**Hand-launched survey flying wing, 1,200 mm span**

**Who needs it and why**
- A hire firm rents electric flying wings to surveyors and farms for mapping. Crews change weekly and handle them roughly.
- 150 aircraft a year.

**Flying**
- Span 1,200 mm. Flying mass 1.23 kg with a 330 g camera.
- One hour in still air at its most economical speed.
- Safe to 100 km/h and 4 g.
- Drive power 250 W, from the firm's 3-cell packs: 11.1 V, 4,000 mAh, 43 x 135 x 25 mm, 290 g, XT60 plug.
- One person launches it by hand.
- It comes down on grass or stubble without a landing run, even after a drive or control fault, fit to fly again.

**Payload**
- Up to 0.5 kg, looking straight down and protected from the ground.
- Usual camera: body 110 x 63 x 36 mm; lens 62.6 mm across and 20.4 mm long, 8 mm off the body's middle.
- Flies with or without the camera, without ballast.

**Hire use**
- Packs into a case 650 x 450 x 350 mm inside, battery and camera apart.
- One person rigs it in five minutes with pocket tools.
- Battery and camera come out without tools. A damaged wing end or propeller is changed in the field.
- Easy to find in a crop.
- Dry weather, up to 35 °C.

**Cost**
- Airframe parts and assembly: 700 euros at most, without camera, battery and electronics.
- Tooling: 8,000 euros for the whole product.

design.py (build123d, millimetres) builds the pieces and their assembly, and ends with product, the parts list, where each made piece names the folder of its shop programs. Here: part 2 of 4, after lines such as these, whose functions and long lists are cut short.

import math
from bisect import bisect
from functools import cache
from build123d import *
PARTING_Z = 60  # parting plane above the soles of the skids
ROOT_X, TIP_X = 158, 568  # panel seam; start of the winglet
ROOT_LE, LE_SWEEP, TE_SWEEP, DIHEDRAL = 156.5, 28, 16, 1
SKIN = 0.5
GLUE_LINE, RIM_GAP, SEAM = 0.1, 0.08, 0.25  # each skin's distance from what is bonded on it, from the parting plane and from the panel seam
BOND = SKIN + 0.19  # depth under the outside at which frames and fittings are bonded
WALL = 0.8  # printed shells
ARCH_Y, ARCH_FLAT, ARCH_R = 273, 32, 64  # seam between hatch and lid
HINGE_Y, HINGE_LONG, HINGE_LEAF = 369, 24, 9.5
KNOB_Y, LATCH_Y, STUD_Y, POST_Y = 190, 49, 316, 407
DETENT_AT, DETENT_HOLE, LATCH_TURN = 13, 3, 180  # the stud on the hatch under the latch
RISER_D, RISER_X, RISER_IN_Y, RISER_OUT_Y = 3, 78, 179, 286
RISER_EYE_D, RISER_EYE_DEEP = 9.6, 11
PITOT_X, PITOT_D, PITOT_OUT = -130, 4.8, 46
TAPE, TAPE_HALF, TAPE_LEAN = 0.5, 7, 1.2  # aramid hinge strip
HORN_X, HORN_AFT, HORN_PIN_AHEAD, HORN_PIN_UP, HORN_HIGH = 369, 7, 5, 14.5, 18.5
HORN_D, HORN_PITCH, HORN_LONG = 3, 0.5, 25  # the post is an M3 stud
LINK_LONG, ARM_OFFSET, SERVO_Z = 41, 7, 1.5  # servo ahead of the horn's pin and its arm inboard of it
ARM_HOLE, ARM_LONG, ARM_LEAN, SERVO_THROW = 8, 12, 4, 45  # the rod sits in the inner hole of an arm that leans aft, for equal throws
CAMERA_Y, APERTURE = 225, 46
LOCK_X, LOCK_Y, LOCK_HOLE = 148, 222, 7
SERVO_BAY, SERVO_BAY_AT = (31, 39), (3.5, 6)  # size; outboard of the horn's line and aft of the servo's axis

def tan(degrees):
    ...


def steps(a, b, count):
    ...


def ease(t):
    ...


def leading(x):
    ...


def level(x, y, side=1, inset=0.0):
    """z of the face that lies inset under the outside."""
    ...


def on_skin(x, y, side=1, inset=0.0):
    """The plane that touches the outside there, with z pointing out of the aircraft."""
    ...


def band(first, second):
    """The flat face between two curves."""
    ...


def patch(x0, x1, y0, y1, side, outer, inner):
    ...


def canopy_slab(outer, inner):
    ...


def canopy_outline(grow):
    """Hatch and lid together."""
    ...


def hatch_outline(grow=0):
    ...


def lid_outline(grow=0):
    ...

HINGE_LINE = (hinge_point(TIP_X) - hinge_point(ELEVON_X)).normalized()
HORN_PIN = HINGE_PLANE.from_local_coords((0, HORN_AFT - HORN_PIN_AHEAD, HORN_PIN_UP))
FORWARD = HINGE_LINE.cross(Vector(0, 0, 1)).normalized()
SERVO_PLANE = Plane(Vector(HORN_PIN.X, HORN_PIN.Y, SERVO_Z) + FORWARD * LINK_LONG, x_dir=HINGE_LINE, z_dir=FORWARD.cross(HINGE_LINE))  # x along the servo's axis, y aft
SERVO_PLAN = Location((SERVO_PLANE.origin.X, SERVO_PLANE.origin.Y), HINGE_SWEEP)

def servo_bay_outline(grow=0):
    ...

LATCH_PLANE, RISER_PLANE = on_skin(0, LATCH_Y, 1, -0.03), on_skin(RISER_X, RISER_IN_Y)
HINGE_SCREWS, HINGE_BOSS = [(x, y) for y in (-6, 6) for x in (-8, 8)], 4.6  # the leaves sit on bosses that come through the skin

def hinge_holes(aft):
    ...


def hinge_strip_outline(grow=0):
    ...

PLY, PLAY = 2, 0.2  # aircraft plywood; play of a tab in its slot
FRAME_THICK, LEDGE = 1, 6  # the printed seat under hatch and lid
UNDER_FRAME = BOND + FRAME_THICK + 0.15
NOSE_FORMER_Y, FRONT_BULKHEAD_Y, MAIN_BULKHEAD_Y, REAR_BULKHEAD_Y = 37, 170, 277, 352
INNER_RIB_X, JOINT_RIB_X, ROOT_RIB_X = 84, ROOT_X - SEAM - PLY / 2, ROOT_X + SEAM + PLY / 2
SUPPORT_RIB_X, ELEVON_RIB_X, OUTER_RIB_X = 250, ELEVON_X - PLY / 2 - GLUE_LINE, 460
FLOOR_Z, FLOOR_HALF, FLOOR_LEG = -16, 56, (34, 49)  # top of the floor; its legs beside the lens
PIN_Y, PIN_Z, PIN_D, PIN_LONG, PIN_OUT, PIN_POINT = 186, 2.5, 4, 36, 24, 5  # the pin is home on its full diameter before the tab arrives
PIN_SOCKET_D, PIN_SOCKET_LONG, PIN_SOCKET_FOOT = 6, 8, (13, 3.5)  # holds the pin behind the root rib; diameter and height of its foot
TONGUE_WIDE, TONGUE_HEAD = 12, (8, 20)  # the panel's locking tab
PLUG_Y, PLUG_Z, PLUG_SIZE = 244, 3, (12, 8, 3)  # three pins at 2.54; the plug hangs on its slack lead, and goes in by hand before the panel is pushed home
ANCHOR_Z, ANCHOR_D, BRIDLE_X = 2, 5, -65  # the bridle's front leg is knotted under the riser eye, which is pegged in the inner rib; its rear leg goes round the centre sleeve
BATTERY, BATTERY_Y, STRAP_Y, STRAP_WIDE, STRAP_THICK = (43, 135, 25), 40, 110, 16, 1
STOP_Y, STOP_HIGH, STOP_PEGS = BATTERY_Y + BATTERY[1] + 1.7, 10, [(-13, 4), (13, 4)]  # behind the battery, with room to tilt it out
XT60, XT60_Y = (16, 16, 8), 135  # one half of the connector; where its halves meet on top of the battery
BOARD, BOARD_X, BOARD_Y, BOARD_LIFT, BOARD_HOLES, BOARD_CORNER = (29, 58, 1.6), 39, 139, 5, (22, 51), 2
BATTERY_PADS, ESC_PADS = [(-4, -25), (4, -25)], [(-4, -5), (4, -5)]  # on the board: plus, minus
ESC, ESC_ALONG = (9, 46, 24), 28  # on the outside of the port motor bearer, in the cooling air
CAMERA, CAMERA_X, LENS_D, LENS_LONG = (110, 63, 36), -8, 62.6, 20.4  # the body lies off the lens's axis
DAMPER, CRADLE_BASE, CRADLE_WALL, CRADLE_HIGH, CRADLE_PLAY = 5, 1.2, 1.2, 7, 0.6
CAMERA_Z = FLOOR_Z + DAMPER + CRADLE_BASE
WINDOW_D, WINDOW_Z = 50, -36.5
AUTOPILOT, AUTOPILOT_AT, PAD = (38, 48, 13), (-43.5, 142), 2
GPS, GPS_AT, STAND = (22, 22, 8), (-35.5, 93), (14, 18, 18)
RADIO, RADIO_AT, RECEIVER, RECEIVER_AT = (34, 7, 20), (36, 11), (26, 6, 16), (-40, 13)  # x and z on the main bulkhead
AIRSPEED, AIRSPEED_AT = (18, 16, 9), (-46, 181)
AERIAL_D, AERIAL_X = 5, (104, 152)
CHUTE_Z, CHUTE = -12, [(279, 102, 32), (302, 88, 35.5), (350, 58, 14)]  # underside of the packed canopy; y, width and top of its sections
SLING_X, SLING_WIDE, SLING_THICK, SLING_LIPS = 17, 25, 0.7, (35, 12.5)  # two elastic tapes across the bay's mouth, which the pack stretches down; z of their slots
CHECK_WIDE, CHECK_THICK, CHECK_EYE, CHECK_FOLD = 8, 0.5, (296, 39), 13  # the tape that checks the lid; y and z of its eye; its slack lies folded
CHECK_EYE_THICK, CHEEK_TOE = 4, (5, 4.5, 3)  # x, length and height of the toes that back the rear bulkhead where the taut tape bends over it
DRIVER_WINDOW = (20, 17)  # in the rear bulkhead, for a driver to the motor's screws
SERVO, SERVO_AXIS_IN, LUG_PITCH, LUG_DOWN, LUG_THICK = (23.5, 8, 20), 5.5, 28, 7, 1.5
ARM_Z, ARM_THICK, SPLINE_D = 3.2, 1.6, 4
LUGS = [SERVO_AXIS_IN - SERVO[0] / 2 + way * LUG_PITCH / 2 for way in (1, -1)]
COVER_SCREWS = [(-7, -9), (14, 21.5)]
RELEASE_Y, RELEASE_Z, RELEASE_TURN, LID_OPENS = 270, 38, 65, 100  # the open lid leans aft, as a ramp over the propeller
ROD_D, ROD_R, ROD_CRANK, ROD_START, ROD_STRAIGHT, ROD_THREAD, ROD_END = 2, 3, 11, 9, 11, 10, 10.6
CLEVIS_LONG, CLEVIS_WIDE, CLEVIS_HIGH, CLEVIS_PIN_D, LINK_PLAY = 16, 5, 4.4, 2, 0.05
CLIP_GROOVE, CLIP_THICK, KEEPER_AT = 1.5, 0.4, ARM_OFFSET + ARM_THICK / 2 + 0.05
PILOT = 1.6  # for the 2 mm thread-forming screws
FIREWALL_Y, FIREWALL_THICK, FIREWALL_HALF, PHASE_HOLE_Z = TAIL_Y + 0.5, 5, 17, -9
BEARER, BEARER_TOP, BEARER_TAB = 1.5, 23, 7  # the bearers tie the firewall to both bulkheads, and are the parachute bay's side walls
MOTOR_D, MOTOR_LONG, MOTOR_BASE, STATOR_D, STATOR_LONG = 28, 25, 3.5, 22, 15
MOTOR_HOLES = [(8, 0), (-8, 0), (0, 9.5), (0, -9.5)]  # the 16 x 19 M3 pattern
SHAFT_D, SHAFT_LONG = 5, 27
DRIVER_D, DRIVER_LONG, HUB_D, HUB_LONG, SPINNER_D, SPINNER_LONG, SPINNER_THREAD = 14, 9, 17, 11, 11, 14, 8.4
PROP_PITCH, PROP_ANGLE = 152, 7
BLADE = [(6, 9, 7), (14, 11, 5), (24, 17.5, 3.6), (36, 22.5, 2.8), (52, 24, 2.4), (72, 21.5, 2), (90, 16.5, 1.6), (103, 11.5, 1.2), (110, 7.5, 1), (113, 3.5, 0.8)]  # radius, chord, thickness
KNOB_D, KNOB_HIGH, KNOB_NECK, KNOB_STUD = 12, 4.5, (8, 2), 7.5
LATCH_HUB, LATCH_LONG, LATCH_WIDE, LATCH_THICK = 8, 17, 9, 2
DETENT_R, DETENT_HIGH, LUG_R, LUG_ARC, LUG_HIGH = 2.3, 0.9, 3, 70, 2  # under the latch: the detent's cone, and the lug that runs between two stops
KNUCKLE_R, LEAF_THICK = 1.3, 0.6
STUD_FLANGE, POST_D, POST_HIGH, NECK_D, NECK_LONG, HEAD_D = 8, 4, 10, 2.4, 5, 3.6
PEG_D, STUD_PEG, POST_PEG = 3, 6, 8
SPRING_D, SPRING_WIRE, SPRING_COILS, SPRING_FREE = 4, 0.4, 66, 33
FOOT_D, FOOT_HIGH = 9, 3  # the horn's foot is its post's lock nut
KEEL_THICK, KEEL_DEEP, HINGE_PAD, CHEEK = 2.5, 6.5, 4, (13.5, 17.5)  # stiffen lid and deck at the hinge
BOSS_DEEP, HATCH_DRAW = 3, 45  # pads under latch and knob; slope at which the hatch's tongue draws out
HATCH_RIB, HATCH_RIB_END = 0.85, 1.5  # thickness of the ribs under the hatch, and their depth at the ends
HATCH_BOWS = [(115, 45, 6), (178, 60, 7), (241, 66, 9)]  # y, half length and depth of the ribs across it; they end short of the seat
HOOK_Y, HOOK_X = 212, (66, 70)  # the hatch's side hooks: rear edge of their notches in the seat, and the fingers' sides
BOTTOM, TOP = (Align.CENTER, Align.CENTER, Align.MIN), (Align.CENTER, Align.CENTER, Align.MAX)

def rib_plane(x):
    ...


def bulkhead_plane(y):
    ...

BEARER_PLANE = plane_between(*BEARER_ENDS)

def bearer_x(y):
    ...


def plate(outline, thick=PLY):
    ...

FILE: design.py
def make_camera_damper():
    with BuildSketch() as outline:
        with Locations((sum(FLOOR_LEG) / 2, 0)):
            RectangleRounded(FLOOR_LEG[1] - FLOOR_LEG[0] - 1, CAMERA[1] - 5, 2)
    return plate(outline.sketch, DAMPER)


def make_autopilot_pad():
    with BuildSketch() as outline:
        RectangleRounded(AUTOPILOT[0] - 2, AUTOPILOT[1] - 2, 3)
    return plate(outline.sketch, PAD)


def make_lens_window():
    with BuildSketch() as outline:
        Circle(WINDOW_D / 2)
    return plate(outline.sketch, 1)


def make_hinge_strip():
    return plate(hinge_strip_outline(), TAPE)


MOTOR_PLANE = Plane((0, FIREWALL_Y, 0), x_dir=(1, 0, 1), z_dir=(0, 1, 0))  # turned so that a gap in the motor's base lies at the bottom


def firewall_holes():
    """x, z and diameter."""
    screws = [MOTOR_PLANE.from_local_coords(p) for p in MOTOR_HOLES]
    return [(0, 0, 7.5), (0, PHASE_HOLE_Z, 7), *[(p.X, p.Z, 3.4) for p in screws]]


def firewall_slots():
    """For the bearers' tabs."""
    with BuildSketch() as slots:
        with GridLocations(2 * bearer_x(FIREWALL_Y - FIREWALL_THICK / 2), 0, 2, 1):
            RectangleRounded(6.4, BEARER_TAB + PLAY, 1.6)
    return slots.sketch


def firewall_outline(z):
    """Its edge is bevelled to the tail's skin; z runs forward from the motor's face."""
    return band(*[[(x, level(x, FIREWALL_Y - z, side, BOND), z) for x in steps(-FIREWALL_HALF, FIREWALL_HALF, 10)] for side in (1, -1)])


def make_firewall():
    with BuildPart() as wall:
        loft([firewall_outline(z) for z in (0, FIREWALL_THICK)], ruled=True)
        for x, z, d in firewall_holes():
            with Locations((x, z, FIREWALL_THICK)):
                Hole(d / 2)
        extrude(firewall_slots(), amount=FIREWALL_THICK, mode=Mode.SUBTRACT)
    return wall.part


IN_FRAME = BOND + FRAME_THICK / 2 + 0.1


def keel(y0, y1):
    return band(*[[(0, y, level(0, y, 1, inset)) for y in steps(y0, y1, 8)] for inset in (IN_FRAME + 0.1, KEEL_DEEP - 0.3)])


def sector(radius, arc):
    """From where the lug of the shut latch begins, the way the latch opens."""
    ends = [Vector(radius, 0).rotate(Axis.Z, 90 - LUG_ARC / 2 + turn) for turn in (0, arc / 2, arc)]
    with BuildSketch() as fan:
        with BuildLine():
            ThreePointArc(*ends)
            Polyline(ends[0], (0, 0), ends[2])
        make_face()
    return fan.sketch


def make_hatch_frame():
    butt = REAR_BULKHEAD_Y + PLY / 2 + GLUE_LINE
    with BuildSketch() as plan:
        add(canopy_outline(LEDGE - 1.5))
        with Locations((0, LATCH_Y)):
            Circle(7)
        with Locations((0, HINGE_Y + 5)):
            RectangleRounded(HINGE_LONG + 2, 12, 3)
        with Locations((0, (HINGE_Y + POST_Y) / 2)):
            SlotCenterToCenter(POST_Y - HINGE_Y, 8, rotation=90)  # out to the spring's post
        with Locations((0, POST_Y)):
            RectangleRounded(16, 8.4, 2)  # the post's saddle
        with Locations((RISER_X - 1, RISER_OUT_Y + 2)):
            RectangleRounded(10, 18, 4)  # round the riser's notch
        add([hatch_outline(-LEDGE), lid_outline(-LEDGE)], mode=Mode.SUBTRACT)
        with Locations((0, HINGE_Y - 6.5)):
            Rectangle(HINGE_LONG + 2, 12, mode=Mode.SUBTRACT)  # the lid's hinge pad swings here
        with Locations((RISER_X - 8.5, RISER_OUT_Y - 0.5)):
            Rectangle(10, RISER_D + 4, mode=Mode.SUBTRACT)
        with Locations((RISER_X - 0.3, RISER_IN_Y)):
            Circle(RISER_EYE_D / 2 + 0.6, mode=Mode.SUBTRACT)
        with Locations((0, HOOK_Y - 5.5)), GridLocations(2 * HOOK_X[0], 0, 2, 1):
            Rectangle(10.4, 11, mode=Mode.SUBTRACT)  # the hatch's side hooks drop in here
    with BuildPart() as frame:
        add(canopy_slab(BOND, BOND + FRAME_THICK))
        extrude(plan.sketch, amount=70, dir=(0, 0, 1), mode=Mode.INTERSECT)
        add(patch(-sum(CHEEK) / 2, sum(CHEEK) / 2, HINGE_Y + 1.5, HINGE_Y + 9.5, 1, IN_FRAME, HINGE_PAD))
        for x0, x1 in (CHEEK, (-CHEEK[1], -CHEEK[0])):  # they carry the hinge's load to the rear bulkhead
            add(patch(x0, x1, butt, HINGE_Y + 10.5, 1, IN_FRAME - 0.15, KEEL_DEEP))
        with BuildSketch(Plane.XY.offset(level(CHEEK[0], butt + CHEEK_TOE[1], 1, UNDER_FRAME))):
            for hand in HANDS:
                toe = [(CHEEK_TOE[0], 0), (CHEEK[0] + 1, 0), (CHEEK[0] + 1, CHEEK_TOE[1]), (CHEEK[0], CHEEK_TOE[1]), (CHEEK_TOE[0], 1)]
                Polygon(*[(hand * x, butt + y) for x, y in toe[::hand]], align=None)
        extrude(amount=-CHEEK_TOE[2])
        extrude(keel(HINGE_Y + 2, POST_Y), amount=KEEL_THICK / 2, both=True)
        with Locations(on_skin(0, LATCH_Y, 1, IN_FRAME).location):
            Cylinder(4.5, BOSS_DEEP + 2.4 - IN_FRAME, align=TOP)
            Cylinder(1.7, 10, mode=Mode.SUBTRACT)
        with BuildSketch(on_skin(0, LATCH_Y, 1, BOSS_DEEP)):
            RegularPolygon(5.7 / 2, 6, major_radius=False)  # holds the M3 nut
        extrude(amount=-5, mode=Mode.SUBTRACT)
        extrude(LATCH_PLANE * sector(LUG_R + 0.3, LUG_ARC + LATCH_TURN), amount=-LUG_HIGH - 0.2, mode=Mode.SUBTRACT)  # the latch's lug runs here
        with Locations(*hinge_holes(True)):
            Cylinder(HINGE_BOSS / 2, 6.5, align=TOP)
            Cylinder(PILOT / 2, 14, mode=Mode.SUBTRACT)
        add(patch(-7, 7, POST_Y - 3.8, POST_Y + 3.8, 1, IN_FRAME, BOSS_DEEP))
        with Locations((0, POST_Y, level(0, POST_Y, 1, IN_FRAME + 0.3))):
            Cylinder(3.2, POST_PEG - IN_FRAME - 0.3, align=TOP)
            Cylinder(PEG_D / 2 + 0.1, 20, mode=Mode.SUBTRACT)
        for x in (-7, 5):  # gussets beside the hatch's tongue
            add(patch(x, x + 2, ARCH_Y - LEDGE + 0.5, MAIN_BULKHEAD_Y - PLY / 2 - GLUE_LINE, 1, IN_FRAME, HINGE_PAD + 1))
    return frame.part


def make_lid_spine():
    front = ARCH_Y + LEDGE + 2
    toe = RELEASE_Z + ARM_Z - ARM_THICK / 2 - 0.2
    stem = RELEASE_Y + ARM_LONG + 3.5
    with BuildSketch() as plan:
        with Locations((0, (front + HINGE_Y) / 2 - 1)):
            Rectangle(8, HINGE_Y - front - 4)
        with Locations((0, front + 3)):
            SlotOverall(100, 6)
        with Locations((0, HINGE_Y - 6.5)):
            RectangleRounded(HINGE_LONG, 9, 2)
    with BuildPart() as spine:
        add(canopy_slab(BOND, BOND + FRAME_THICK))
        extrude(plan.sketch, amount=70, dir=(0, 0, 1), mode=Mode.INTERSECT)
        add(patch(1 - HINGE_LONG / 2, HINGE_LONG / 2 - 1, HINGE_Y - 10, HINGE_Y - 2.5, 1, IN_FRAME, HINGE_PAD))
        extrude(keel(stem + 1, HINGE_Y - 3), amount=KEEL_THICK / 2, both=True)
        add(patch(-46, 46, front + 3, front + 5, 1, IN_FRAME, KEEL_DEEP + 0.5))
        with BuildSketch(Plane.YZ):
            Polygon((stem, toe - 3), (stem + 3, toe - 3), *[(y, level(3, y, 1, IN_FRAME)) for y in (stem + 3, stem)], align=None)
        extrude(amount=3.5, both=True)
        with BuildSketch(Plane.XZ.offset(-front)):  # the catch's toe; the arm rides up its ramp and draws the lid shut
            Polygon((-3.5, toe - 3), (3.5, toe - 3), (3.5, toe - 1.2), (0.8, toe), (-0.8, toe), (-3.5, toe - 1.2), align=None)
        extrude(amount=front - stem)
        add(patch(-8, 8, CHECK_EYE[0] - CHECK_EYE_THICK - 0.5, CHECK_EYE[0] + 0.5, 1, IN_FRAME + 0.2, HINGE_PAD + 0.5))
        with BuildSketch(Plane.XZ.offset(-CHECK_EYE[0])), Locations((0, CHECK_EYE[1])):  # the tape's eye
            with Locations((0, -3)):
                RectangleRounded(CHECK_WIDE + 5, 9, 1, align=(Align.CENTER, Align.MIN))
            Rectangle(CHECK_WIDE + 0.6, CHECK_THICK + 0.7, mode=Mode.SUBTRACT)
        extrude(amount=CHECK_EYE_THICK)
        with Locations(*hinge_holes(False)):
            Cylinder(HINGE_BOSS / 2, 6.5, align=TOP)
            Cylinder(PILOT / 2, 14, mode=Mode.SUBTRACT)
        with Locations(on_skin(0, STUD_Y, 1, IN_FRAME).location):
            Cylinder(3, STUD_PEG - IN_FRAME, align=TOP)
            Cylinder(PEG_D / 2 + 0.1, 14, mode=Mode.SUBTRACT)
    return spine.part


def hatch_rib(plane, u0, u1, deep):
    """From the hatch's outside down to deep(u) under it."""
    points = {u: plane.from_local_coords((u, 0)) for u in steps(u0, u1, 30)}
    return plane * band([(u, level(p.X, p.Y)) for u, p in points.items()], [(u, level(p.X, p.Y, 1, deep(u))) for u, p in points.items()])


def hook_section(x):
    """Its finger slopes as the hatch draws, under the rear edge of the notch in the seat."""
    root = lambda ahead: Vector(x, HOOK_Y - ahead, level(x, HOOK_Y - ahead, 1, IN_FRAME))
    draw, down = Vector(0, 1, -tan(HATCH_DRAW)).normalized(), Vector(0, -tan(HATCH_DRAW), -1).normalized()
    lip = Vector(x, HOOK_Y, level(x, HOOK_Y, 1, BOND + FRAME_THICK) - 0.3)
    points = [root(8), lip + draw * 4 + down * 2, lip + draw * 4, lip, root(1.6)]
    return Face(Wire([Edge.make_line(a, b) for a, b in zip(points, [*points[1:], points[0]])]))


def make_hatch_spine():
    """Its bows and side hooks hold the hatch's sides down against the suction in flight. It backs the knob, and ends in the tongue that hooks under the arch."""
    lip = Vector(ARCH_Y - LEDGE, level(6, ARCH_Y - LEDGE, 1, BOND + FRAME_THICK) - 0.2)
    draw, down = Vector(1, -tan(HATCH_DRAW)).normalized(), Vector(-tan(HATCH_DRAW), -1).normalized()
    root = [Vector(y, level(0, y, 1, IN_FRAME)) for y in (lip.X - 12, lip.X - 1.6)]
    (front, *_), (rear, _, rear_deep) = HATCH_BOWS[0], HATCH_BOWS[-1]
    swell = lambda y: ease(min((y - KNOB_Y) / (rear - KNOB_Y), (ARCH_Y - y) / (ARCH_Y - rear)))  # the keel is shallow beside the knob's nut
    with BuildPart() as spine:
        extrude(hatch_rib(rib_plane(0), front, lip.X - 2, lambda y: BOSS_DEEP - 0.2 + (rear_deep - BOSS_DEEP) * swell(y)), amount=HATCH_RIB / 2, both=True)
        for y, half, deep in HATCH_BOWS:
            extrude(hatch_rib(bulkhead_plane(y), -half, half, lambda x: BOND + deep - (deep - HATCH_RIB_END) * (x / half) ** 2), amount=HATCH_RIB / 2, both=True)
        add(patch(-5, 5, lip.X - 13, lip.X - 1, 1, SKIN, BOND + FRAME_THICK))
        with BuildSketch(Plane.YZ):
            Polygon(root[0], lip + draw * 6 + down * 1.6, lip + draw * 6, lip, root[1], align=None)
        extrude(amount=4, both=True)
        for hand in HANDS:  # the side hooks, each tied to the rear bow by a rib along the hatch's edge
            sides = sorted((hand * (HOOK_X[0] - 3), hand * (HOOK_X[1] + 0.5)))
            add(patch(*sides, HOOK_Y - 8.5, HOOK_Y - 1, 1, SKIN, BOND + FRAME_THICK))
            extrude(hatch_rib(rib_plane(hand * (HOOK_X[0] - 1.4)), HOOK_Y - 6, rear + 1.5, lambda y: BOND + 1.4), amount=HATCH_RIB / 2, both=True)
            loft([hook_section(hand * x) for x in HOOK_X], ruled=True)
        with Locations(on_skin(0, KNOB_Y, 1, SKIN).location):
            Cylinder(4, BOSS_DEEP - SKIN, align=TOP)
            Cylinder(1.7, 10, mode=Mode.SUBTRACT)
        add(canopy_slab(-1, BOND), mode=Mode.SUBTRACT)
    return spine.part


def make_latch():
    with BuildPart() as latch:
        with BuildSketch():
            Circle(LATCH_HUB / 2)
            Polygon((-LATCH_HUB / 2, 0), (LATCH_HUB / 2, 0), (LATCH_WIDE / 2, LATCH_LONG), (-LATCH_WIDE / 2, LATCH_LONG), align=None)
        extrude(amount=LATCH_THICK)
        fillet(latch.edges().filter_by(Axis.Z).group_by(Axis.Y)[-1], 3)
        extrude(sector(LUG_R, LUG_ARC), amount=LUG_HIGH, dir=(0, 0, -1))
        with Locations((0, DETENT_AT)):
            Cone(DETENT_R - 0.15, DETENT_R - 0.15 - DETENT_HIGH, DETENT_HIGH, align=BOTTOM, mode=Mode.SUBTRACT)  # seats on the hatch's stud
        Cylinder(1.65, 10, mode=Mode.SUBTRACT)
    return latch.part


def make_latch_stud():
    """The latch rides over it against the friction ring, with some 5 N at its tip."""
    with BuildPart() as stud:
        Cone(DETENT_R, DETENT_R - DETENT_HIGH, DETENT_HIGH, align=BOTTOM)
        Cylinder(DETENT_HOLE / 2 - GLUE_LINE, SKIN, align=TOP)
    return stud.part


LOCK_FOOT, LOCK_TOP = max(level(LOCK_X + 5, LOCK_Y + y, -1, BOND + 0.15) for y in (-5, 5)), 7


def make_lock_block():
    """The wing screw's head clamps the panel's tab against the roof of the slot."""
    long = JOINT_RIB_X - PLY / 2 - GLUE_LINE - LOCK_X
    with BuildPart() as block:
        with Locations((0, 0, LOCK_FOOT)):
            Cylinder(5, LOCK_TOP - LOCK_FOOT, align=BOTTOM)
        with Locations((long, 0, 0)):
            Box(long + 4, TONGUE_WIDE + 4, 6, align=(Align.MAX, Align.CENTER, Align.CENTER))
        with BuildSketch(Plane.XZ):
            Polygon((-10, -PLY / 2 - 0.6), (long, -PLY / 2 - 0.6), (long, PLY / 2 + 0.6), (long - 2, PLY / 2), (-10, PLY / 2), align=None)
        extrude(amount=TONGUE_WIDE / 2 + 0.3, both=True, mode=Mode.SUBTRACT)
        Cylinder(1.7, 30, mode=Mode.SUBTRACT)
        Cylinder(3.3, 15, align=TOP, mode=Mode.SUBTRACT)
        with Locations((0, 0, LOCK_TOP)):
            Hole(2, 4.5)  # M3 heat-set insert
    return block.part


def make_pin_socket():
    """Bonded on the locating pin and behind the root rib, it spreads a knock on the pin's point over the rib."""
    bore, foot = (PIN_D + PLAY) / 2, PIN_SOCKET_FOOT[0] / 2
    return turned([(bore, 0), (foot, 0), (foot, WALL), (PIN_SOCKET_D / 2, PIN_SOCKET_FOOT[1]), (PIN_SOCKET_D / 2, PIN_SOCKET_LONG), (bore, PIN_SOCKET_LONG)])


CASE_TOP, LUG_POST = ARM_Z - ARM_OFFSET, 5.2  # negative, as it lies inboard of the horn's line; top of the frame's posts above the servo's axis
LUG_SPOTS = [(CASE_TOP + LUG_DOWN, -x) for x in LUGS]


def under_servo(x, y, inset):
    p = SERVO_PLANE.from_local_coords((x, y, 0))
    return on_skin(p.X, p.Y, -1, inset)


def servo_patch(outer, inner):
    middle = SERVO_PLANE.from_local_coords(SERVO_BAY_AT)
    return patch(middle.X - 30, middle.X + 30, middle.Y - 32, middle.Y + 32, -1, outer, inner)


@cache
def servo_frame():
    with BuildSketch() as plan:
        add(servo_bay_outline(3))
        add(servo_bay_outline(-2.3), mode=Mode.SUBTRACT)
        with Locations(*[SERVO_PLAN * Pos(*spot) for spot in COVER_SCREWS]):
            Circle(2.8)
    with BuildPart() as frame:
        add(servo_patch(BOND, BOND + FRAME_THICK))
        extrude(plan.sketch, amount=20, dir=(0, 0, -1), mode=Mode.INTERSECT)
        for (x, y), way in zip(LUG_SPOTS, (-1, 1)):
            foot = under_servo(x, y + way * 4.5, IN_FRAME).origin.Z - SERVO_Z
            with Locations(SERVO_PLANE.location * Pos(x, y)):
                with Locations((0, way * 4.5, foot)):
                    Box(6, 2, LUG_POST - foot, align=BOTTOM)
                with Locations((0, way * 1.7, LUG_THICK / 2)):
                    Box(6, 7.6, LUG_POST - LUG_THICK / 2, align=BOTTOM)
                Cylinder(PILOT / 2, 12, mode=Mode.SUBTRACT)
        with Locations(*[under_servo(*spot, IN_FRAME).location for spot in COVER_SCREWS]):
            Cylinder(2.4, 4, align=TOP)
            Cylinder(PILOT / 2, 10, mode=Mode.SUBTRACT)
    return frame.part


def make_port_servo_frame():
    return servo_frame()


def make_starboard_servo_frame():
    return mirror(servo_frame(), Plane.YZ)


COVER_OUT = BOND - 0.03 - 0.85


@cache
def servo_cover():
    with BuildPart() as cover:
        add(servo_patch(COVER_OUT, BOND - 0.03))
        extrude(servo_bay_outline(-0.3), amount=20, dir=(0, 0, -1), mode=Mode.INTERSECT)
        with Locations(*[under_servo(*spot, 0).location for spot in COVER_SCREWS]):
            Cylinder(1.2, 6, mode=Mode.SUBTRACT)
    return cover.part


def make_port_servo_cover():
    return servo_cover()


def make_starboard_servo_cover():
    return mirror(servo_cover(), Plane.YZ)


def make_release_bracket():
    """In the servo's own axes."""
    back = MAIN_BULKHEAD_Y - PLY / 2 - RELEASE_Y
    with BuildPart() as bracket:
        with BuildSketch(Plane.XZ.offset(-back)):
            with Locations((sum(LUGS) / 2, -LUG_DOWN - 1.7)):
                RectangleRounded(LUG_PITCH + 7, 9, 2)
        extrude(amount=1.5)
        with BuildSketch(Plane.XZ.offset(-back)):
            with Locations(*[(x, -LUG_DOWN) for x in LUGS]):
                Circle(2.1)
        extrude(amount=back - LUG_THICK / 2)
        with Locations(*[Location((x, 0, -LUG_DOWN), (90, 0, 0)) for x in LUGS]):
            Cylinder(PILOT / 2, 20, mode=Mode.SUBTRACT)
    return bracket.part


def make_camera_cradle():
    """Open upward: the camera lifts straight out once its strap is undone."""
    wide, long = CAMERA[0] + CRADLE_PLAY, CAMERA[1] + CRADLE_PLAY
    with BuildPart() as cradle:
        with BuildSketch(), Locations((CAMERA_X, 0)):
            RectangleRounded(wide + 2 * CRADLE_WALL, long + 2 * CRADLE_WALL, 4 + CRADLE_WALL)
            RectangleRounded(wide + 2 * (CRADLE_WALL + STRAP_THICK) + 0.6, STRAP_WIDE + 4, 1)
        extrude(amount=CRADLE_HIGH)
        with BuildSketch(Plane.XY.offset(CRADLE_BASE)), Locations((CAMERA_X, 0)):
            RectangleRounded(wide, long, 4)
        extrude(amount=CRADLE_HIGH, mode=Mode.SUBTRACT)
        chamfer(cradle.faces().sort_by(Axis.Z)[-1].inner_wires()[0].edges(), 0.4)
        with BuildSketch():
            RectangleRounded(2 * FLOOR_LEG[0], long, 4)  # open between the dampers, for the lens
            with Locations((-54.5, 0)), GridLocations(0, 36, 1, 2):
                RectangleRounded(9, 18, 3)
        extrude(amount=CRADLE_BASE, mode=Mode.SUBTRACT)
        with Locations((CAMERA_X, 0)), GridLocations(CAMERA[0] + STRAP_THICK + 0.3, 0, 2, 1):
            Box(STRAP_THICK + 0.5, STRAP_WIDE + 1, 3 * CRADLE_HIGH, mode=Mode.SUBTRACT)  # the strap's slots
    return cradle.part


def make_battery_stop():
    """Its face, at y = 0, takes the battery's push; its cheeks keep the battery off the autopilot and the power board."""
    inner = BATTERY[0] + 1
    with BuildPart() as stop:
        with Locations((0, -6, 0)):
            Box(inner + 2.4, 7.4, STOP_HIGH, align=(Align.CENTER, Align.MIN, Align.MIN))
            Box(inner, 6, STOP_HIGH, align=(Align.CENTER, Align.MIN, Align.MIN), mode=Mode.SUBTRACT)
        Box(inner - 8, 7, 1, align=(Align.CENTER, Align.MIN, Align.MIN))
        for x, y in STOP_PEGS:
            with BuildSketch(Plane.YZ.offset(x)):
                Polygon((1, 0.5), (7, 0.5), (1, STOP_HIGH - 1), align=None)
            extrude(amount=0.8, both=True)
            with Locations((x, y)):
                Cylinder(PEG_D / 2, PLY, align=TOP)
    return stop.part


def make_receiver_stand():
    """Lifts the satellite receiver's patch above the battery."""
    with BuildPart() as stand:
        with BuildSketch(Plane.YZ), Locations((0, STAND[2] / 2)):
            RectangleRounded(*STAND[1:], 2)
            RectangleRounded(STAND[1] - 2 * WALL - 0.1, STAND[2] - 2 * WALL - 0.1, 1.2, mode=Mode.SUBTRACT)
        extrude(amount=STAND[0] / 2, both=True)
    return stand.part


def make_riser_eye():
    """A bell mouth flush with the deck, on a plate that is pegged and bonded to the inner rib: the riser bears on it and not on the skin"""
    rib, bore, flare, deep = INNER_RIB_X - PLY / 2 - GLUE_LINE, RISER_D / 2 + 0.4, 2.2, RISER_EYE_DEEP
    front, top = FRONT_BULKHEAD_Y + PLY / 2 + GLUE_LINE, level(INNER_RIB_X, FRONT_BULKHEAD_Y, 1, BOND + 0.2)
    with BuildPart() as eye:
        with BuildSketch(Plane.YZ.offset(rib)):
            Polygon((front, top), (front, ANCHOR_Z - 5), (RISER_IN_Y + 5, ANCHOR_Z - 5), (RISER_IN_Y + 13, top - 6), (RISER_IN_Y + 13, top), align=None)
        extrude(amount=1.5, dir=(-1, 0, 0))
        with Locations((rib - 0.5, RISER_IN_Y, top - 0.5)):
            Box(5, 7, deep - 4, align=(Align.MAX, Align.CENTER, Align.MAX))
        with Locations(Location((rib, RISER_IN_Y, ANCHOR_Z), (0, 90, 0))):
            Cylinder(ANCHOR_D / 2, PLY + GLUE_LINE, align=BOTTOM)
        axial = Plane(RISER_PLANE.origin, x_dir=RISER_PLANE.y_dir, z_dir=RISER_PLANE.x_dir)
        with BuildSketch(axial):
            Polygon((0, 0), (RISER_EYE_D / 2, 0), (RISER_EYE_D / 2, -3), (bore + 1.8, -5), (bore + 1.8, -deep), (0, -deep), align=None)
        revolve(axis=Axis(RISER_PLANE.origin, RISER_PLANE.z_dir))
        with BuildSketch(axial):
            Polygon((0, 1), (bore + flare, 1), (bore + flare, -flare), (bore, -flare), (bore, -deep - 1), (0, -deep - 1), align=None)
            with Locations((bore + flare, -flare)):
                Circle(flare, mode=Mode.SUBTRACT)
        revolve(axis=Axis(RISER_PLANE.origin, RISER_PLANE.z_dir), mode=Mode.SUBTRACT)
    return eye.part


def make_window_ring():
    with BuildPart() as ring:
        with Locations((0, CAMERA_Y, WINDOW_Z + 1.5)):
            Cylinder(WINDOW_D / 2 + 1.2, 8, align=TOP)
            Hole(WINDOW_D / 2 + 0.15, 1.5)
            Hole(APERTURE / 2 + 0.5)
        add(patch(-32, 32, CAMERA_Y - 32, CAMERA_Y + 32, -1, -14, BOND), mode=Mode.SUBTRACT)
    return ring.part


def make_board_mount():
    with BuildPart() as mount:
        with BuildSketch():
            RectangleRounded(BOARD_HOLES[0] + 5, BOARD_HOLES[1] + 5, 2.5)
            RectangleRounded(BOARD_HOLES[0] - 5, BOARD_HOLES[1] - 5, 2, mode=Mode.SUBTRACT)
        extrude(amount=1)
        with GridLocations(*BOARD_HOLES, 2, 2):
            Cylinder(2.4, BOARD_LIFT, align=BOTTOM)
            Cylinder(PILOT / 2, 2 * BOARD_LIFT, mode=Mode.SUBTRACT)
    return mount.part


def make_power_board():
    with BuildPart() as board:
        with BuildSketch():
            RectangleRounded(*BOARD[:2], BOARD_CORNER)
            with GridLocations(*BOARD_HOLES, 2, 2):
                Circle(1.1, mode=Mode.SUBTRACT)
            with Locations(*BATTERY_PADS, *ESC_PADS):
                Circle(1.2, mode=Mode.SUBTRACT)  # for 14 AWG wire
        extrude(amount=BOARD[2])
    return board.part


EYE_D, EYE_HIGH = 5.6, 6


def make_horn_eye():
    """Screwed on the post; x points forward to the clevis pin."""
    with BuildPart() as eye:
        Cylinder(EYE_D / 2, EYE_HIGH)
        with BuildSketch(Plane.XZ):
            with Locations((HORN_PIN_AHEAD / 2, 0)):
                SlotCenterToCenter(HORN_PIN_AHEAD, CLEVIS_HIGH)
            with Locations((HORN_PIN_AHEAD, 0)):
                Circle(CLEVIS_PIN_D / 2, mode=Mode.SUBTRACT)  # reamed
        extrude(amount=1, both=True)
        Cylinder((HORN_D - HORN_PITCH) / 2, 10, mode=Mode.SUBTRACT)  # tapped M3
    return eye.part


# ---- Turned pieces: half sections as (radius, z)
KNOB = [(0, -KNOB_STUD), (1.1, -KNOB_STUD), (1.5, 0.4 - KNOB_STUD), (1.5, -1.2), (1.1, -1.2), (1.1, 0), (KNOB_NECK[0] / 2, 0), (KNOB_NECK[0] / 2, KNOB_NECK[1]),
        (KNOB_D / 2 - 0.4, KNOB_NECK[1]), (KNOB_D / 2, KNOB_NECK[1] + 0.4), (KNOB_D / 2, KNOB_HIGH - 0.4), (KNOB_D / 2 - 0.4, KNOB_HIGH), (0, KNOB_HIGH)]


def spring_anchor(peg_long, foot_d, foot_high):
    """A peg, a foot, and a neck with a head for the spring's hook."""
    head = foot_high + NECK_LONG
    return [(0, -peg_long), (PEG_D / 2 - 0.3, -peg_long), (PEG_D / 2, 0.3 - peg_long), (PEG_D / 2, 0), (foot_d / 2, 0), (foot_d / 2, foot_high),
            (NECK_D / 2, foot_high), (NECK_D / 2, head), (HEAD_D / 2, head), (HEAD_D / 2, head + 1), (0, head + 1)]


LID_STUD, TAIL_POST = spring_anchor(STUD_PEG, STUD_FLANGE, 1), spring_anchor(POST_PEG, POST_D, POST_HIGH)
HORN_FOOT_SECTION = [(HORN_D / 2, 0), (FOOT_D / 2, 0), (FOOT_D / 2, 0.6), (2.5, FOOT_HIGH), (HORN_D / 2, FOOT_HIGH)]

DRIVER = [(SHAFT_D / 2 + 0.05, 0), (DRIVER_D / 2 - 1.5, 0), (DRIVER_D / 2, 1.5), (DRIVER_D / 2, DRIVER_LONG), (SHAFT_D / 2 + 0.05, DRIVER_LONG)]
SPINNER = [(0, 0), (SPINNER_D / 2, 0), (SPINNER_D / 2, 5), (4.6, 10), (3.2, 13), (1.5, SPINNER_LONG), (0, SPINNER_LONG)]


def turned(section):
    with BuildPart() as piece:
        with BuildSketch(Plane.XZ):
            with BuildLine():
                Polyline(*section, close=True)
            make_face()
        revolve()
    return piece.part


def make_knob():
    return turned(KNOB)


def make_lid_stud():
    return turned(LID_STUD)


def make_tail_post():
    return turned(TAIL_POST)


def make_horn_foot():
    return turned(HORN_FOOT_SECTION)


def make_propeller_driver():
    return turned(DRIVER)


SPINNER_DRILL, TOMMY_Z, TOMMY_D = 10.5, 9.5, 2  # cross hole for the tommy bar


def make_spinner_nut():
    with BuildPart() as nut:
        add(turned(SPINNER))
        Cylinder(SHAFT_D / 2, SPINNER_THREAD, align=BOTTOM, mode=Mode.SUBTRACT)  # M5 left-hand, so that the drive tightens it
        add(turned([(0, 0), (2.1, 0), (2.1, SPINNER_DRILL), (0, SPINNER_DRILL + 2.1 / tan(59))]), mode=Mode.SUBTRACT)
        with Locations(Location((0, 0, TOMMY_Z), (90, 0, 0))):
            Cylinder(TOMMY_D / 2, 2 * SPINNER_D, mode=Mode.SUBTRACT)
    return nut.part


# ---- Wire
ARM_EYE = SERVO_PLANE.from_local_coords(Vector(0, 0, ARM_HOLE).rotate(Axis.X, -ARM_LEAN))
ROD_PLANE = Plane(HORN_PIN, x_dir=(ARM_EYE - HORN_PIN) - HINGE_LINE * (ARM_EYE - HORN_PIN).dot(HINGE_LINE), z_dir=-HINGE_LINE)  # x forward, z inboard
ROD_SPAN = (ARM_EYE - HORN_PIN).dot(ROD_PLANE.x_dir)
ROD_SLANT = (ROD_SPAN - ROD_START - ROD_STRAIGHT - ROD_R) / math.cos(math.radians(ROD_CRANK))
ROD_LEG = ROD_END - ROD_R - ROD_SLANT * math.sin(math.radians(ROD_CRANK))


def make_pushrod():
    with BuildPart() as rod:
        with BuildLine(Plane.XZ) as path:
            shank = Line((ROD_START, 0), (ROD_START + ROD_STRAIGHT, 0))
            crank = JernArc(shank @ 1, shank % 1, ROD_R, ROD_CRANK)
            slant = PolarLine(crank @ 1, ROD_SLANT, ROD_CRANK)
            bend = JernArc(slant @ 1, slant % 1, ROD_R, 90 - ROD_CRANK)
            PolarLine(bend @ 1, ROD_LEG, 90)
        with BuildSketch(Plane.YZ.offset(ROD_START)):
            Circle(ROD_D / 2)
        sweep(path=path.line)
    return rod.part


STUD_PLANE, POST_FOOT = on_skin(0, STUD_Y, 1, -0.03), Vector(0, POST_Y, level(0, POST_Y - POST_D / 2) + 0.03)
SPRING_HOOKS = STUD_PLANE.from_local_coords((0, 0, 1 + NECK_LONG / 2)), POST_FOOT + Vector(0, 0, POST_HIGH + NECK_LONG / 2)
SPRING_WAY = (SPRING_HOOKS[1] - SPRING_HOOKS[0]).normalized()
SPRING_ENDS = SPRING_HOOKS[0] + SPRING_WAY * 2.1, SPRING_HOOKS[1] - SPRING_WAY * 1.6
SPRING_FITTED = (SPRING_ENDS[1] - SPRING_ENDS[0]).length


def tube(d, bore, long, align=BOTTOM):
    with BuildPart() as piece:
        Cylinder(d / 2, long, align=align)
        if bore:
            Cylinder(bore / 2, long, align=align, mode=Mode.SUBTRACT)
    return piece.part


def dowel(d, bore, long):
    """Cut from pultruded stock, with a lead-in at both ends."""
    return turned([(bore / 2, 0), (d / 2 - 0.5, 0), (d / 2, 0.5), (d / 2, long - 0.5), (d / 2 - 0.5, long), (bore / 2, long)])


def make_locating_pin():
    return turned([(0, 0), (0.5, 0), (PIN_D / 2, PIN_POINT), (PIN_D / 2, PIN_LONG - 0.5), (PIN_D / 2 - 0.5, PIN_LONG), (0, PIN_LONG)])


def make_friction_ring():
    with BuildPart() as ring:
        Torus(2, 0.5)
    return ring.part


def make_lid_spring():
    return tube(SPRING_D, SPRING_D - 2 * SPRING_WIRE, SPRING_FITTED)


# ---- Bought units
def make_motor_stator():
    with BuildPart() as stator:
        with BuildSketch():
            Circle(MOTOR_D / 2 - 1)
            with PolarLocations(MOTOR_D / 2 - 1, 4, 45):
                Circle(4.6, mode=Mode.SUBTRACT)
            with Locations(*MOTOR_HOLES):
                Circle(1.5, mode=Mode.SUBTRACT)
        extrude(amount=MOTOR_BASE)
        Cylinder(4.4, MOTOR_LONG - 3, align=BOTTOM)  # bearing tube
        with BuildSketch(Plane.XY.offset(MOTOR_BASE + 2.5)):
            Circle(STATOR_D / 2)
            with PolarLocations(STATOR_D * 0.42, 12):
                Rectangle(6.5, 0.9, mode=Mode.SUBTRACT)  # between the twelve coils
        extrude(amount=STATOR_LONG)
        Cylinder(2.05, 3 * MOTOR_LONG, mode=Mode.SUBTRACT)
    return stator.part


def make_motor_rotor():
    with BuildPart() as bell:
        add(turned([(0, 0.5), (2, 0.5), (2, MOTOR_LONG - 2.5), (STATOR_D / 2 + 0.25, MOTOR_LONG - 2.5), (STATOR_D / 2 + 0.25, MOTOR_BASE + 0.5),
                    (MOTOR_D / 2, MOTOR_BASE + 0.5), (MOTOR_D / 2, MOTOR_LONG - 2.5), (MOTOR_D / 2 - 1.5, MOTOR_LONG - 1), (6, MOTOR_LONG - 1), (6, MOTOR_LONG),
                    (SHAFT_D / 2, MOTOR_LONG), (SHAFT_D / 2, MOTOR_LONG + SHAFT_LONG), (0, MOTOR_LONG + SHAFT_LONG)]))
        with Locations((0, 0, MOTOR_LONG - 2)), PolarLocations(8.8, 6):
            Cylinder(2, 3, mode=Mode.SUBTRACT)  # cooling holes
    return bell.part


def blade_section(radius, chord, thick):
    twist = math.degrees(math.atan(PROP_PITCH / (2 * math.pi * max(radius, 30)))) * ease(radius / 20)
    plane = Plane((radius, 0, HUB_LONG / 2), x_dir=Vector(0, 1, 0).rotate(Axis.X, twist), z_dir=(1, 0, 0))
    faces = [[plane.from_local_coords((chord / 2 * math.cos(t), side * thick / 2 * math.sin(t))) for t in steps(0.3, math.pi - 0.3, 6)] for side in (1, -1)]
    return band(*faces)


def make_propeller():
    with BuildPart() as propeller:
        Cylinder(HUB_D / 2, HUB_LONG, align=BOTTOM, rotation=(0, 0, 90))
        blade = loft([blade_section(*row) for row in BLADE])
        add(blade.rotate(Axis.Z, 180))
        Cylinder(SHAFT_D / 2 + 0.05, 40, mode=Mode.SUBTRACT)
    return propeller.part


def make_servo_case():
    """The output points along z from the case's top; the flat lugs lie in the middle of its thickness."""
    middle = SERVO_AXIS_IN - SERVO[0] / 2
    with BuildPart() as case:
        with Locations((middle, 0, 0)):
            Box(*SERVO, align=TOP)
        fillet(case.edges().filter_by(Axis.Z), 1)
        with BuildSketch(Plane.XZ):
            with Locations((middle, -LUG_DOWN)):
                SlotCenterToCenter(LUG_PITCH, 5)
            with Locations(*[(x, -LUG_DOWN) for x in LUGS]):
                Circle(1.1, mode=Mode.SUBTRACT)
        extrude(amount=LUG_THICK / 2, both=True)
        Cylinder(SPLINE_D / 2 + 0.03, 5, align=TOP, mode=Mode.SUBTRACT)
    return case.part


def make_servo_output():
    """Shaft, arm and the arm's screw; the arm points along x."""
    with BuildPart() as output:
        add(turned([(0, -4.9), (SPLINE_D / 2, -4.9), (SPLINE_D / 2, 0.2), (3.2, 0.2), (3.2, ARM_Z + 0.8), (1.9, ARM_Z + 0.8), (1.9, ARM_Z + 1.8), (0, ARM_Z + 1.8)]))
        with BuildSketch(Plane.XY.offset(ARM_Z)):
            with Locations((ARM_LONG / 2, 0)):
                SlotCenterToCenter(ARM_LONG, 5)
            with Locations((ARM_HOLE, 0), (ARM_LONG, 0)):
                Circle((ROD_D + LINK_PLAY) / 2, mode=Mode.SUBTRACT)
        extrude(amount=ARM_THICK / 2, both=True)
    return output.part


def make_clevis():
    with BuildPart() as clevis:
        with BuildSketch():
            with Locations((4, 0)):
                SlotCenterToCenter(8, CLEVIS_HIGH)
            Circle(CLEVIS_PIN_D / 2, mode=Mode.SUBTRACT)
        extrude(amount=CLEVIS_WIDE / 2, both=True)
        Box(12, 10, 2.2, mode=Mode.SUBTRACT)
        with Locations(Location((CLEVIS_LONG, 0, 0), (0, 90, 0))):
            Cylinder(2, CLEVIS_LONG - 7, align=TOP)
            Cylinder(ROD_D / 2, CLEVIS_LONG - ROD_START + 1.5, align=TOP, mode=Mode.SUBTRACT)  # M2
    return clevis.part


def make_clevis_pin():
    """From under its head."""
    shank, groove = (CLEVIS_PIN_D - LINK_PLAY) / 2, (CLEVIS_WIDE + 0.05, CLEVIS_WIDE + CLIP_THICK + 0.1)
    return turned([(0, -0.6), (1.6, -0.6), (1.6, 0), (shank, 0), (shank, groove[0]), (CLIP_GROOVE / 2, groove[0]), (CLIP_GROOVE / 2, groove[1]),
                   (shank, groove[1]), (shank, groove[1] + 0.85), (shank - 0.15, groove[1] + 1), (0, groove[1] + 1)])


def make_clevis_clip():
    with BuildPart() as clip:
        with BuildSketch():
            Circle(2)
            Circle(CLIP_GROOVE / 2, mode=Mode.SUBTRACT)
            Rectangle(3, 1.28, align=(Align.MIN, Align.CENTER), mode=Mode.SUBTRACT)
        extrude(amount=CLIP_THICK)
    return clip.part


def hinge_leaf(way):
    """way is 1 for the leaf that lies aft."""
    with BuildPart() as leaf:
        with BuildSketch():
            with Locations((0, way * (HINGE_LEAF + KNUCKLE_R + 0.15) / 2)):
                Rectangle(HINGE_LONG, HINGE_LEAF - KNUCKLE_R - 0.15)
            with Locations(*HINGE_SCREWS):
                Circle(1.2, mode=Mode.SUBTRACT)
        extrude(amount=LEAF_THICK)
        for x in (-8, 8) if way > 0 else (0,):
            with BuildSketch(Plane.YZ.offset(x)):
                with Locations((0, KNUCKLE_R)):
                    Circle(KNUCKLE_R)
                with Locations((way, LEAF_THICK / 2)):
                    Rectangle(2, LEAF_THICK)
            extrude(amount=3.95, both=True)
        with Locations(Location((0, 0, KNUCKLE_R), (0, 90, 0))):
            Cylinder(0.6 if way > 0 else 0.63, HINGE_LONG - 1, mode=Mode.ADD if way > 0 else Mode.SUBTRACT)
    return leaf.part


def make_pitot_probe():
    """Along y from the leading edge. Its two hose barbs stay within its diameter, so that it draws out forward."""
    with BuildPart() as probe:
        with Locations(Location((0, -PITOT_OUT, 0), (-90, 0, 0))):
            Cylinder(PITOT_D / 2, PITOT_OUT + PITOT_END - leading(PITOT_X), align=BOTTOM)
        fillet(probe.edges().sort_by(Axis.Y)[0], 1.2)
        with Locations(Location((0, -PITOT_OUT, 0), (-90, 0, 0))):
            Cylinder(0.75, 8, align=BOTTOM, mode=Mode.SUBTRACT)
        with Locations(*[Location((0, PITOT_END - leading(PITOT_X), z), (-90, 0, 0)) for z in BARB_ZS]):
            Cylinder(0.8, BARB_LONG, align=BOTTOM)
    return probe.part


PITOT_END, BARB_ZS, BARB_LONG = FRONT_BULKHEAD_Y + 14, (1.5, -1.5), 6
HOSE_YS, HOSE_Z = (AIRSPEED_AT[1] - 2.5, AIRSPEED_AT[1] + 2.5), 5  # on the airspeed sensor


def unit(size, corner=1.5):
    """A cased or shrink-wrapped unit."""
    with BuildPart() as case:
        Box(*size, align=BOTTOM)
        fillet(case.edges().filter_by(Axis.Z), corner)
    return case.part


PLUG_OUT, CORE_D, CORE_PITCH = 2.5, 1, 1.1
FORE, ASTERN, PORT, ON_TOP = (0, -1), (0, 1), (1, 0), None
ESC_PLACE = Plane(BEARER_PLANE.from_local_coords((ESC_ALONG, -ESC[2] / 2, (BEARER + ESC[0]) / 2)), x_dir=BEARER_PLANE.z_dir, z_dir=(0, 0, 1)).location


def on_main_bulkhead(size, at):
    return Pos(at[0], MAIN_BULKHEAD_Y - (PLY + size[1]) / 2, at[1])


UNITS = {  # size, place, and for each lead the face, the distance along it, the height (on top: x and y) and the cores
    "autopilot": (AUTOPILOT, Pos(*AUTOPILOT_AT, FLOOR_Z + PAD), {
        "power": (ON_TOP, 10, 18, 6), "port": (ON_TOP, 10, 9, 3), "throttle": (ON_TOP, 10, 0, 3), "radio": (ON_TOP, 10, -9, 4), "release": (ON_TOP, 10, -18, 1),
        "airspeed": (ON_TOP, -4, 18, 4), "starboard": (ON_TOP, -4, 9, 3), "receiver": (ON_TOP, -4, 0, 3), "shutter": (ON_TOP, -4, -9, 2), "satellites": (ON_TOP, -4, -18, 4)}),
    "satellite receiver": (GPS, Pos(*GPS_AT, FLOOR_Z + STAND[2]), {"satellites": (ASTERN, 0, 5, 4)}),
    "telemetry radio": (RADIO, on_main_bulkhead(RADIO, RADIO_AT), {"radio": (PORT, 0, 6, 4), "aerial": (PORT, 0, 14, 1)}),
    "control receiver": (RECEIVER, on_main_bulkhead(RECEIVER, RECEIVER_AT), {"receiver": (FORE, -4, 7, 3)}),
    "airspeed sensor": (AIRSPEED, Pos(*AIRSPEED_AT, FLOOR_Z), {"airspeed": (ON_TOP, 0, 0, 4)}),
    "speed controller": (ESC, ESC_PLACE, {"throttle": (FORE, 1.5, 19, 3)}),
    "camera": (CAMERA, Pos(CAMERA_X, CAMERA_Y, CAMERA_Z), {"shutter": (FORE, -36, 27, 2)})}


def plug_plane(name, plug):
    """On the unit's face, with z out of it."""
    size, _, plugs = UNITS[name]
    face, along, high, _ = plugs[plug]
    if face is ON_TOP:
        return Plane((along, high, size[2]))
    out_x, out_y = face
    return Plane((out_x * size[0] / 2 or along, out_y * size[1] / 2 or along, high), x_dir=(out_y, -out_x, 0), z_dir=(out_x, out_y, 0))


def plugged(name, corner=1.5):
    """A unit with the plugs of its leads."""
    size, _, plugs = UNITS[name]
    with BuildPart() as case:
        add(unit(size, corner))
        for plug, (*_, cores) in plugs.items():
            with Locations(plug_plane(name, plug).location):
                Box(cores * CORE_PITCH + 1.5, 3, 2 * PLUG_OUT)
    return case.part


def make_satellite_receiver():
    with BuildPart() as receiver:
        add(plugged("satellite receiver"))
        with Locations((0, 0, GPS[2])):
            add(unit((18, 18, 2)))  # ceramic patch
    return receiver.part


def make_speed_controller():
    with BuildPart() as controller:
        add(plugged("speed controller"))
        with Locations(*[(ESC[0] / 2, 4, z) for z in steps(3, ESC[2] - 3, 6)]):
            Box(3, 30, 1.6, mode=Mode.SUBTRACT)  # the heat sink's fins lie in the cooling air
    return controller.part


def make_airspeed_sensor():
    with BuildPart() as sensor:
        add(plugged("airspeed sensor"))
        with Locations(*[Location((-AIRSPEED[0] / 2, y - AIRSPEED_AT[1], HOSE_Z), (0, 90, 0)) for y in HOSE_YS]):
            Cylinder(1, 2 * PLUG_OUT)
    return sensor.part


def make_camera():
    rim = LENS_D / 2
    with BuildPart() as camera:
        add(plugged("camera", 5))
        with Locations((-CAMERA_X, 0)):
            add(turned([(0, 0), (rim, 0), (rim, -8), (rim - 1, -8), (rim - 1, -10), (rim, -10), (rim, 2 - LENS_LONG),
                        (rim - 2, -LENS_LONG), (15, -LENS_LONG), (10, 2.5 - LENS_LONG), (0, 1.5 - LENS_LONG)]))
        with Locations((-CAMERA_X, 0, CAMERA[2])):
            Box(72, 44, 1, mode=Mode.SUBTRACT)  # screen
    return camera.part


def make_camera_strap():
    high = CAMERA[2] + CRADLE_BASE
    with BuildPart() as strap:
        with BuildSketch(Plane.XZ), Locations((0, -CRADLE_BASE)):
            Rectangle(CAMERA[0] + 2 * STRAP_THICK, high + STRAP_THICK, align=(Align.CENTER, Align.MIN))
            Rectangle(CAMERA[0], high, align=(Align.CENTER, Align.MIN), mode=Mode.SUBTRACT)
        extrude(amount=STRAP_WIDE / 2, both=True)
        fillet(strap.edges().filter_by(Axis.Y).group_by(Axis.Z)[-1], STRAP_THICK)
    return strap.part


def make_battery_strap():
    high = BATTERY[2] + PLY
    with BuildPart() as strap:
        with BuildSketch(Plane.XZ), Locations((0, high / 2 - PLY)):
            RectangleRounded(BATTERY[0] + 2 * STRAP_THICK, high + 2 * STRAP_THICK, STRAP_THICK)
            Rectangle(BATTERY[0], high, mode=Mode.SUBTRACT)
        extrude(amount=STRAP_WIDE / 2, both=True)
    return strap.part


def xt60(way):
    """The half whose leads leave along way * y; the nose of the half at way -1 goes into the other."""
    with BuildPart() as half:
        with Locations((0, way * XT60[1] / 2, 0)):
            Box(*XT60, align=BOTTOM)
        with Locations((0, 3.5, XT60[2] / 2)):
            Box(XT60[0] - 2, 7, XT60[2] - 2, mode=Mode.SUBTRACT if way > 0 else Mode.ADD)
    return half.part


def servo_connector(way):
    """The half that lies along way * x; the outboard one has the pins."""
    with BuildPart() as half:
        with Locations((way * PLUG_SIZE[0] / 2, 0, 0)):
            Box(*PLUG_SIZE)
        with Locations(*[Location((-3, y, 0), (0, 90, 0)) for y in (-2.54, 0, 2.54)]):
            Cylinder(0.35 if way > 0 else 0.4, 6, mode=Mode.ADD if way > 0 else Mode.SUBTRACT)
    return half.part


def make_parachute():
    with BuildPart() as pack:
        for y, wide, top in CHUTE:
            with BuildSketch(Plane.XZ.offset(-y)), Locations((0, (CHUTE_Z + top) / 2)):
                RectangleRounded(wide, top - CHUTE_Z, 12)
        loft(ruled=True)
    return pack.part


def tape(way, wide, thick):
    """Along the points (y, z)."""
    with BuildPart() as piece:
        with BuildSketch(Plane.YZ):
            with BuildLine():
                Polyline(*way)
                offset(amount=thick / 2)
            make_face()
        extrude(amount=wide / 2, both=True)
    return piece.part


def make_lifting_tape():
    """Hemmed behind its slots in both bulkheads. The pack stretches it to twice its length; when the lid goes it snaps straight and throws the pack out."""
    clear, low = (PLY + SLING_THICK) / 2 + 0.05, CHUTE_Z - SLING_THICK / 2
    ends = [[(y - way * clear, z + way * 3.5), (y - way * clear, z), (y + way * clear, z), (y + way * clear, low)] for y, z, way in zip((MAIN_BULKHEAD_Y, REAR_BULKHEAD_Y), SLING_LIPS, (1, -1))]
    return tape(ends[0] + ends[1][::-1], SLING_WIDE, SLING_THICK)


def make_check_tape():
    """From the rear bulkhead's window it runs over the pack to the lid's eye; the open lid draws its fold straight."""
    (eye_y, eye_z), (ridge_y, _, ridge_z), (rear_y, _, rear_z) = CHECK_EYE, *CHUTE[1:]
    clear, sill = (PLY + CHECK_THICK) / 2 + 0.05, (DRIVER_WINDOW[1] - CHECK_THICK) / 2 - 0.05
    on_pack = lambda y, layer: (y, rear_z + (rear_y - y) * (ridge_z - rear_z) / (rear_y - ridge_y) + 0.35 + 0.9 * layer)
    fold, eye_front = (ridge_y + 10, ridge_y + 10 + CHECK_FOLD), eye_y - CHECK_EYE_THICK - 0.4
    return tape([
        (REAR_BULKHEAD_Y + clear, sill + 5), (REAR_BULKHEAD_Y + clear, sill), (REAR_BULKHEAD_Y - clear, sill), on_pack(REAR_BULKHEAD_Y - clear, 0),
        on_pack(fold[0], 0), on_pack(fold[0], 1), on_pack(fold[1], 1), on_pack(fold[1], 2), on_pack(ridge_y, 2), (eye_y + 0.5, eye_z),
        (eye_front, eye_z), (eye_front, eye_z - 3.4), (eye_y + 0.4, eye_z - 3.4), (eye_y + 0.4, eye_z - 1)], CHECK_WIDE, CHECK_THICK)


def screw(d, long, head_d, head_high, point=0.0):
    """Pan or button head on z = 0, shank down."""
    with BuildPart() as piece:
        add(turned([(0, -long), (0.2 if point else d / 2 - 0.3, -long), (d / 2, (point or 0.3) - long), (d / 2, 0), (head_d / 2, 0),
                    (head_d / 2, head_high / 2), (head_d / 3, head_high), (0, head_high)]))
        with Locations((0, 0, head_high)), PolarLocations(0, 2, 0, 180):
            Box(d, d / 4, head_high, mode=Mode.SUBTRACT)
    return piece.part


def nut(flats, d, high):
    with BuildPart() as piece:
        with BuildSketch():
            RegularPolygon(flats / 2, 6, major_radius=False)
            Circle(d / 2, mode=Mode.SUBTRACT)
        extrude(amount=high)
    return piece.part


# ---- Places
HANDS, HAND_NAMES = (1, -1), ("port", "starboard")
BODY = Pos(0, 0, PARTING_Z)
UP, AFT = Vector(0, 0, 1), Vector(0, 1, 0)
FLIP, SPANWISE, SHANK_AFT = Rot(180, 0, 0), Rot(0, 90, 0), Rot(90, 0, 0)
SERVO_CASE = Plane(SERVO_PLANE.from_local_coords((CASE_TOP, 0, 0)), x_dir=FORWARD, z_dir=-HINGE_LINE).location
RELEASE = BODY * Pos(0, RELEASE_Y, RELEASE_Z)
MOTOR = BODY * MOTOR_PLANE.location
PROP = BODY * Plane((0, FIREWALL_Y + MOTOR_LONG, 0), x_dir=(1, 0, -tan(PROP_ANGLE)), z_dir=AFT).location
LATCH, KNOB_SEAT = BODY * LATCH_PLANE.location, BODY * on_skin(0, KNOB_Y, 1, -0.03).location
CAMERA_AXIS, BOARD_PLACE = BODY * Pos(0, CAMERA_Y), BODY * Pos(BOARD_X, BOARD_Y, FLOOR_Z + BOARD_LIFT)
XT60_PLACE = BODY * Pos(0, XT60_Y, FLOOR_Z + BATTERY[2]) * Rot(0, 0, 180)
LEAD_PLUG = Plane((ROOT_X - SEAM, PLUG_Y, PLUG_Z))
ESC_LEADS_OUT, PHASE_ZS = 8, (5.3, 0, -5.3)  # the speed controller's leads, off the bearer
SUPPLY_BULLETS = [Plane((BOARD_X + x, 147, 9), z_dir=AFT) for x in (-7, 7)]  # from their front ends
PHASE_BULLETS = [Plane(BEARER_PLANE.from_local_coords((ESC_ALONG + ESC[1] / 2 + 3, z, ESC_LEADS_OUT)), z_dir=BEARER_PLANE.x_dir) for z in PHASE_ZS]
RING_GAP = 0.8  # the latch's friction ring is squeezed by a fifth
SLEEVE_LONG = SUPPORT_RIB_X + PLY / 2 - ROOT_X - 2 * SEAM - GLUE_LINE
AERIAL_Y = FRONT_BULKHEAD_Y + PLY / 2 + AERIAL_D / 2


def panel(hand):
    return BODY * Pos(hand * ROOT_X, 0, 0) * Rot(0, -hand * DIHEDRAL, 0) * Pos(-hand * ROOT_X, 0, 0)


def across(v, hand):
    return Vector(hand * v.X, v.Y, v.Z)


def handed(place, hand, flat=False):
    """A port place on either side; a flat piece is turned over to starboard."""
    plane = Plane(place) if isinstance(place, Location) else place
    return Plane(across(plane.origin, hand), x_dir=across(plane.x_dir, hand), z_dir=across(plane.z_dir, hand) * (hand if flat else 1)).location


def in_body(place, flat=False):
    return [BODY * handed(place, hand, flat) for hand in HANDS]


def in_panels(place, flat=False):
    return [panel(hand) * handed(place, hand, flat) for hand in HANDS]


def unit_place(name):
    return BODY * UNITS[name][1]


def spot(place, *local):
    return list((place * Pos(*local)).position)


def way(place, *local):
    return list((place * Pos(*local)).position - place.position)


def grid(pitches):
    return [Pos(x * pitches[0] / 2, y * pitches[1] / 2) for y in (-1, 1) for x in (-1, 1)]


# ---- Harness and bridle
POWER_D, COAX_D, HOSE_D, KNOT_R = 3, 1.5, 3, 3
CROSSING_Y, LAYER = 187, 1.4
CORE_COLOURS = ("black plastic", "red plastic", "white plastic", "yellow plastic", "black plastic", "red plastic")


def headings(points, first, last):
    return [w.normalized() for w in (Vector(first), *[(b - a).normalized() + (c - b).normalized() for a, b, c in zip(points, points[1:], points[2:])], Vector(last))]


def lead(d, finish, points, first, last, place=BODY, straight=None):
    """A cable through the points, leaving along first and arriving along last; from the point number straight it runs straight to the next."""
    points = [Vector(p) for p in points]
    ways = headings(points, first, last)
    if straight:
        ways[straight] = ways[straight + 1] = (points[straight + 1] - points[straight]).normalized()
    return {"d": d, "finish": finish, "through": [["airframe", spot(place, p), way(place, w)] for p, w in zip(points, ways)]}


def ribbon(cores, start, points, end, place=BODY):
    """Cores side by side; start and end are each a point and the way out of its plug."""
    points, sides = [Vector(p) for p in (start[0], *points, end[0])], []
    for w in headings(points, start[1], -Vector(end[1])):
        side = w.cross(UP).normalized() if abs(w.Z) < 0.8 else Vector(1, 0, 0)
        sides.append(-side if sides and side.dot(sides[-1]) < 0 else side)
    return [lead(CORE_D, CORE_COLOURS[k], [p + side * (k - (cores - 1) / 2) * CORE_PITCH for p, side in zip(points, sides)], start[1], -Vector(end[1]), place) for k in range(cores)]


def outlet(name, plug):
    plane = Plane(UNITS[name][1] * plug_plane(name, plug).location)
    return plane.origin + plane.z_dir * PLUG_OUT, plane.z_dir


def from_autopilot(plug, points, end):
    return ribbon(UNITS["autopilot"][2][plug][3], outlet("autopilot", plug), points, outlet(end, plug) if isinstance(end, str) else end)


def on_board(x, y, z=0):
    return (BOARD_X + x, BOARD_Y + y, FLOOR_Z + BOARD_LIFT + BOARD[2] + z)
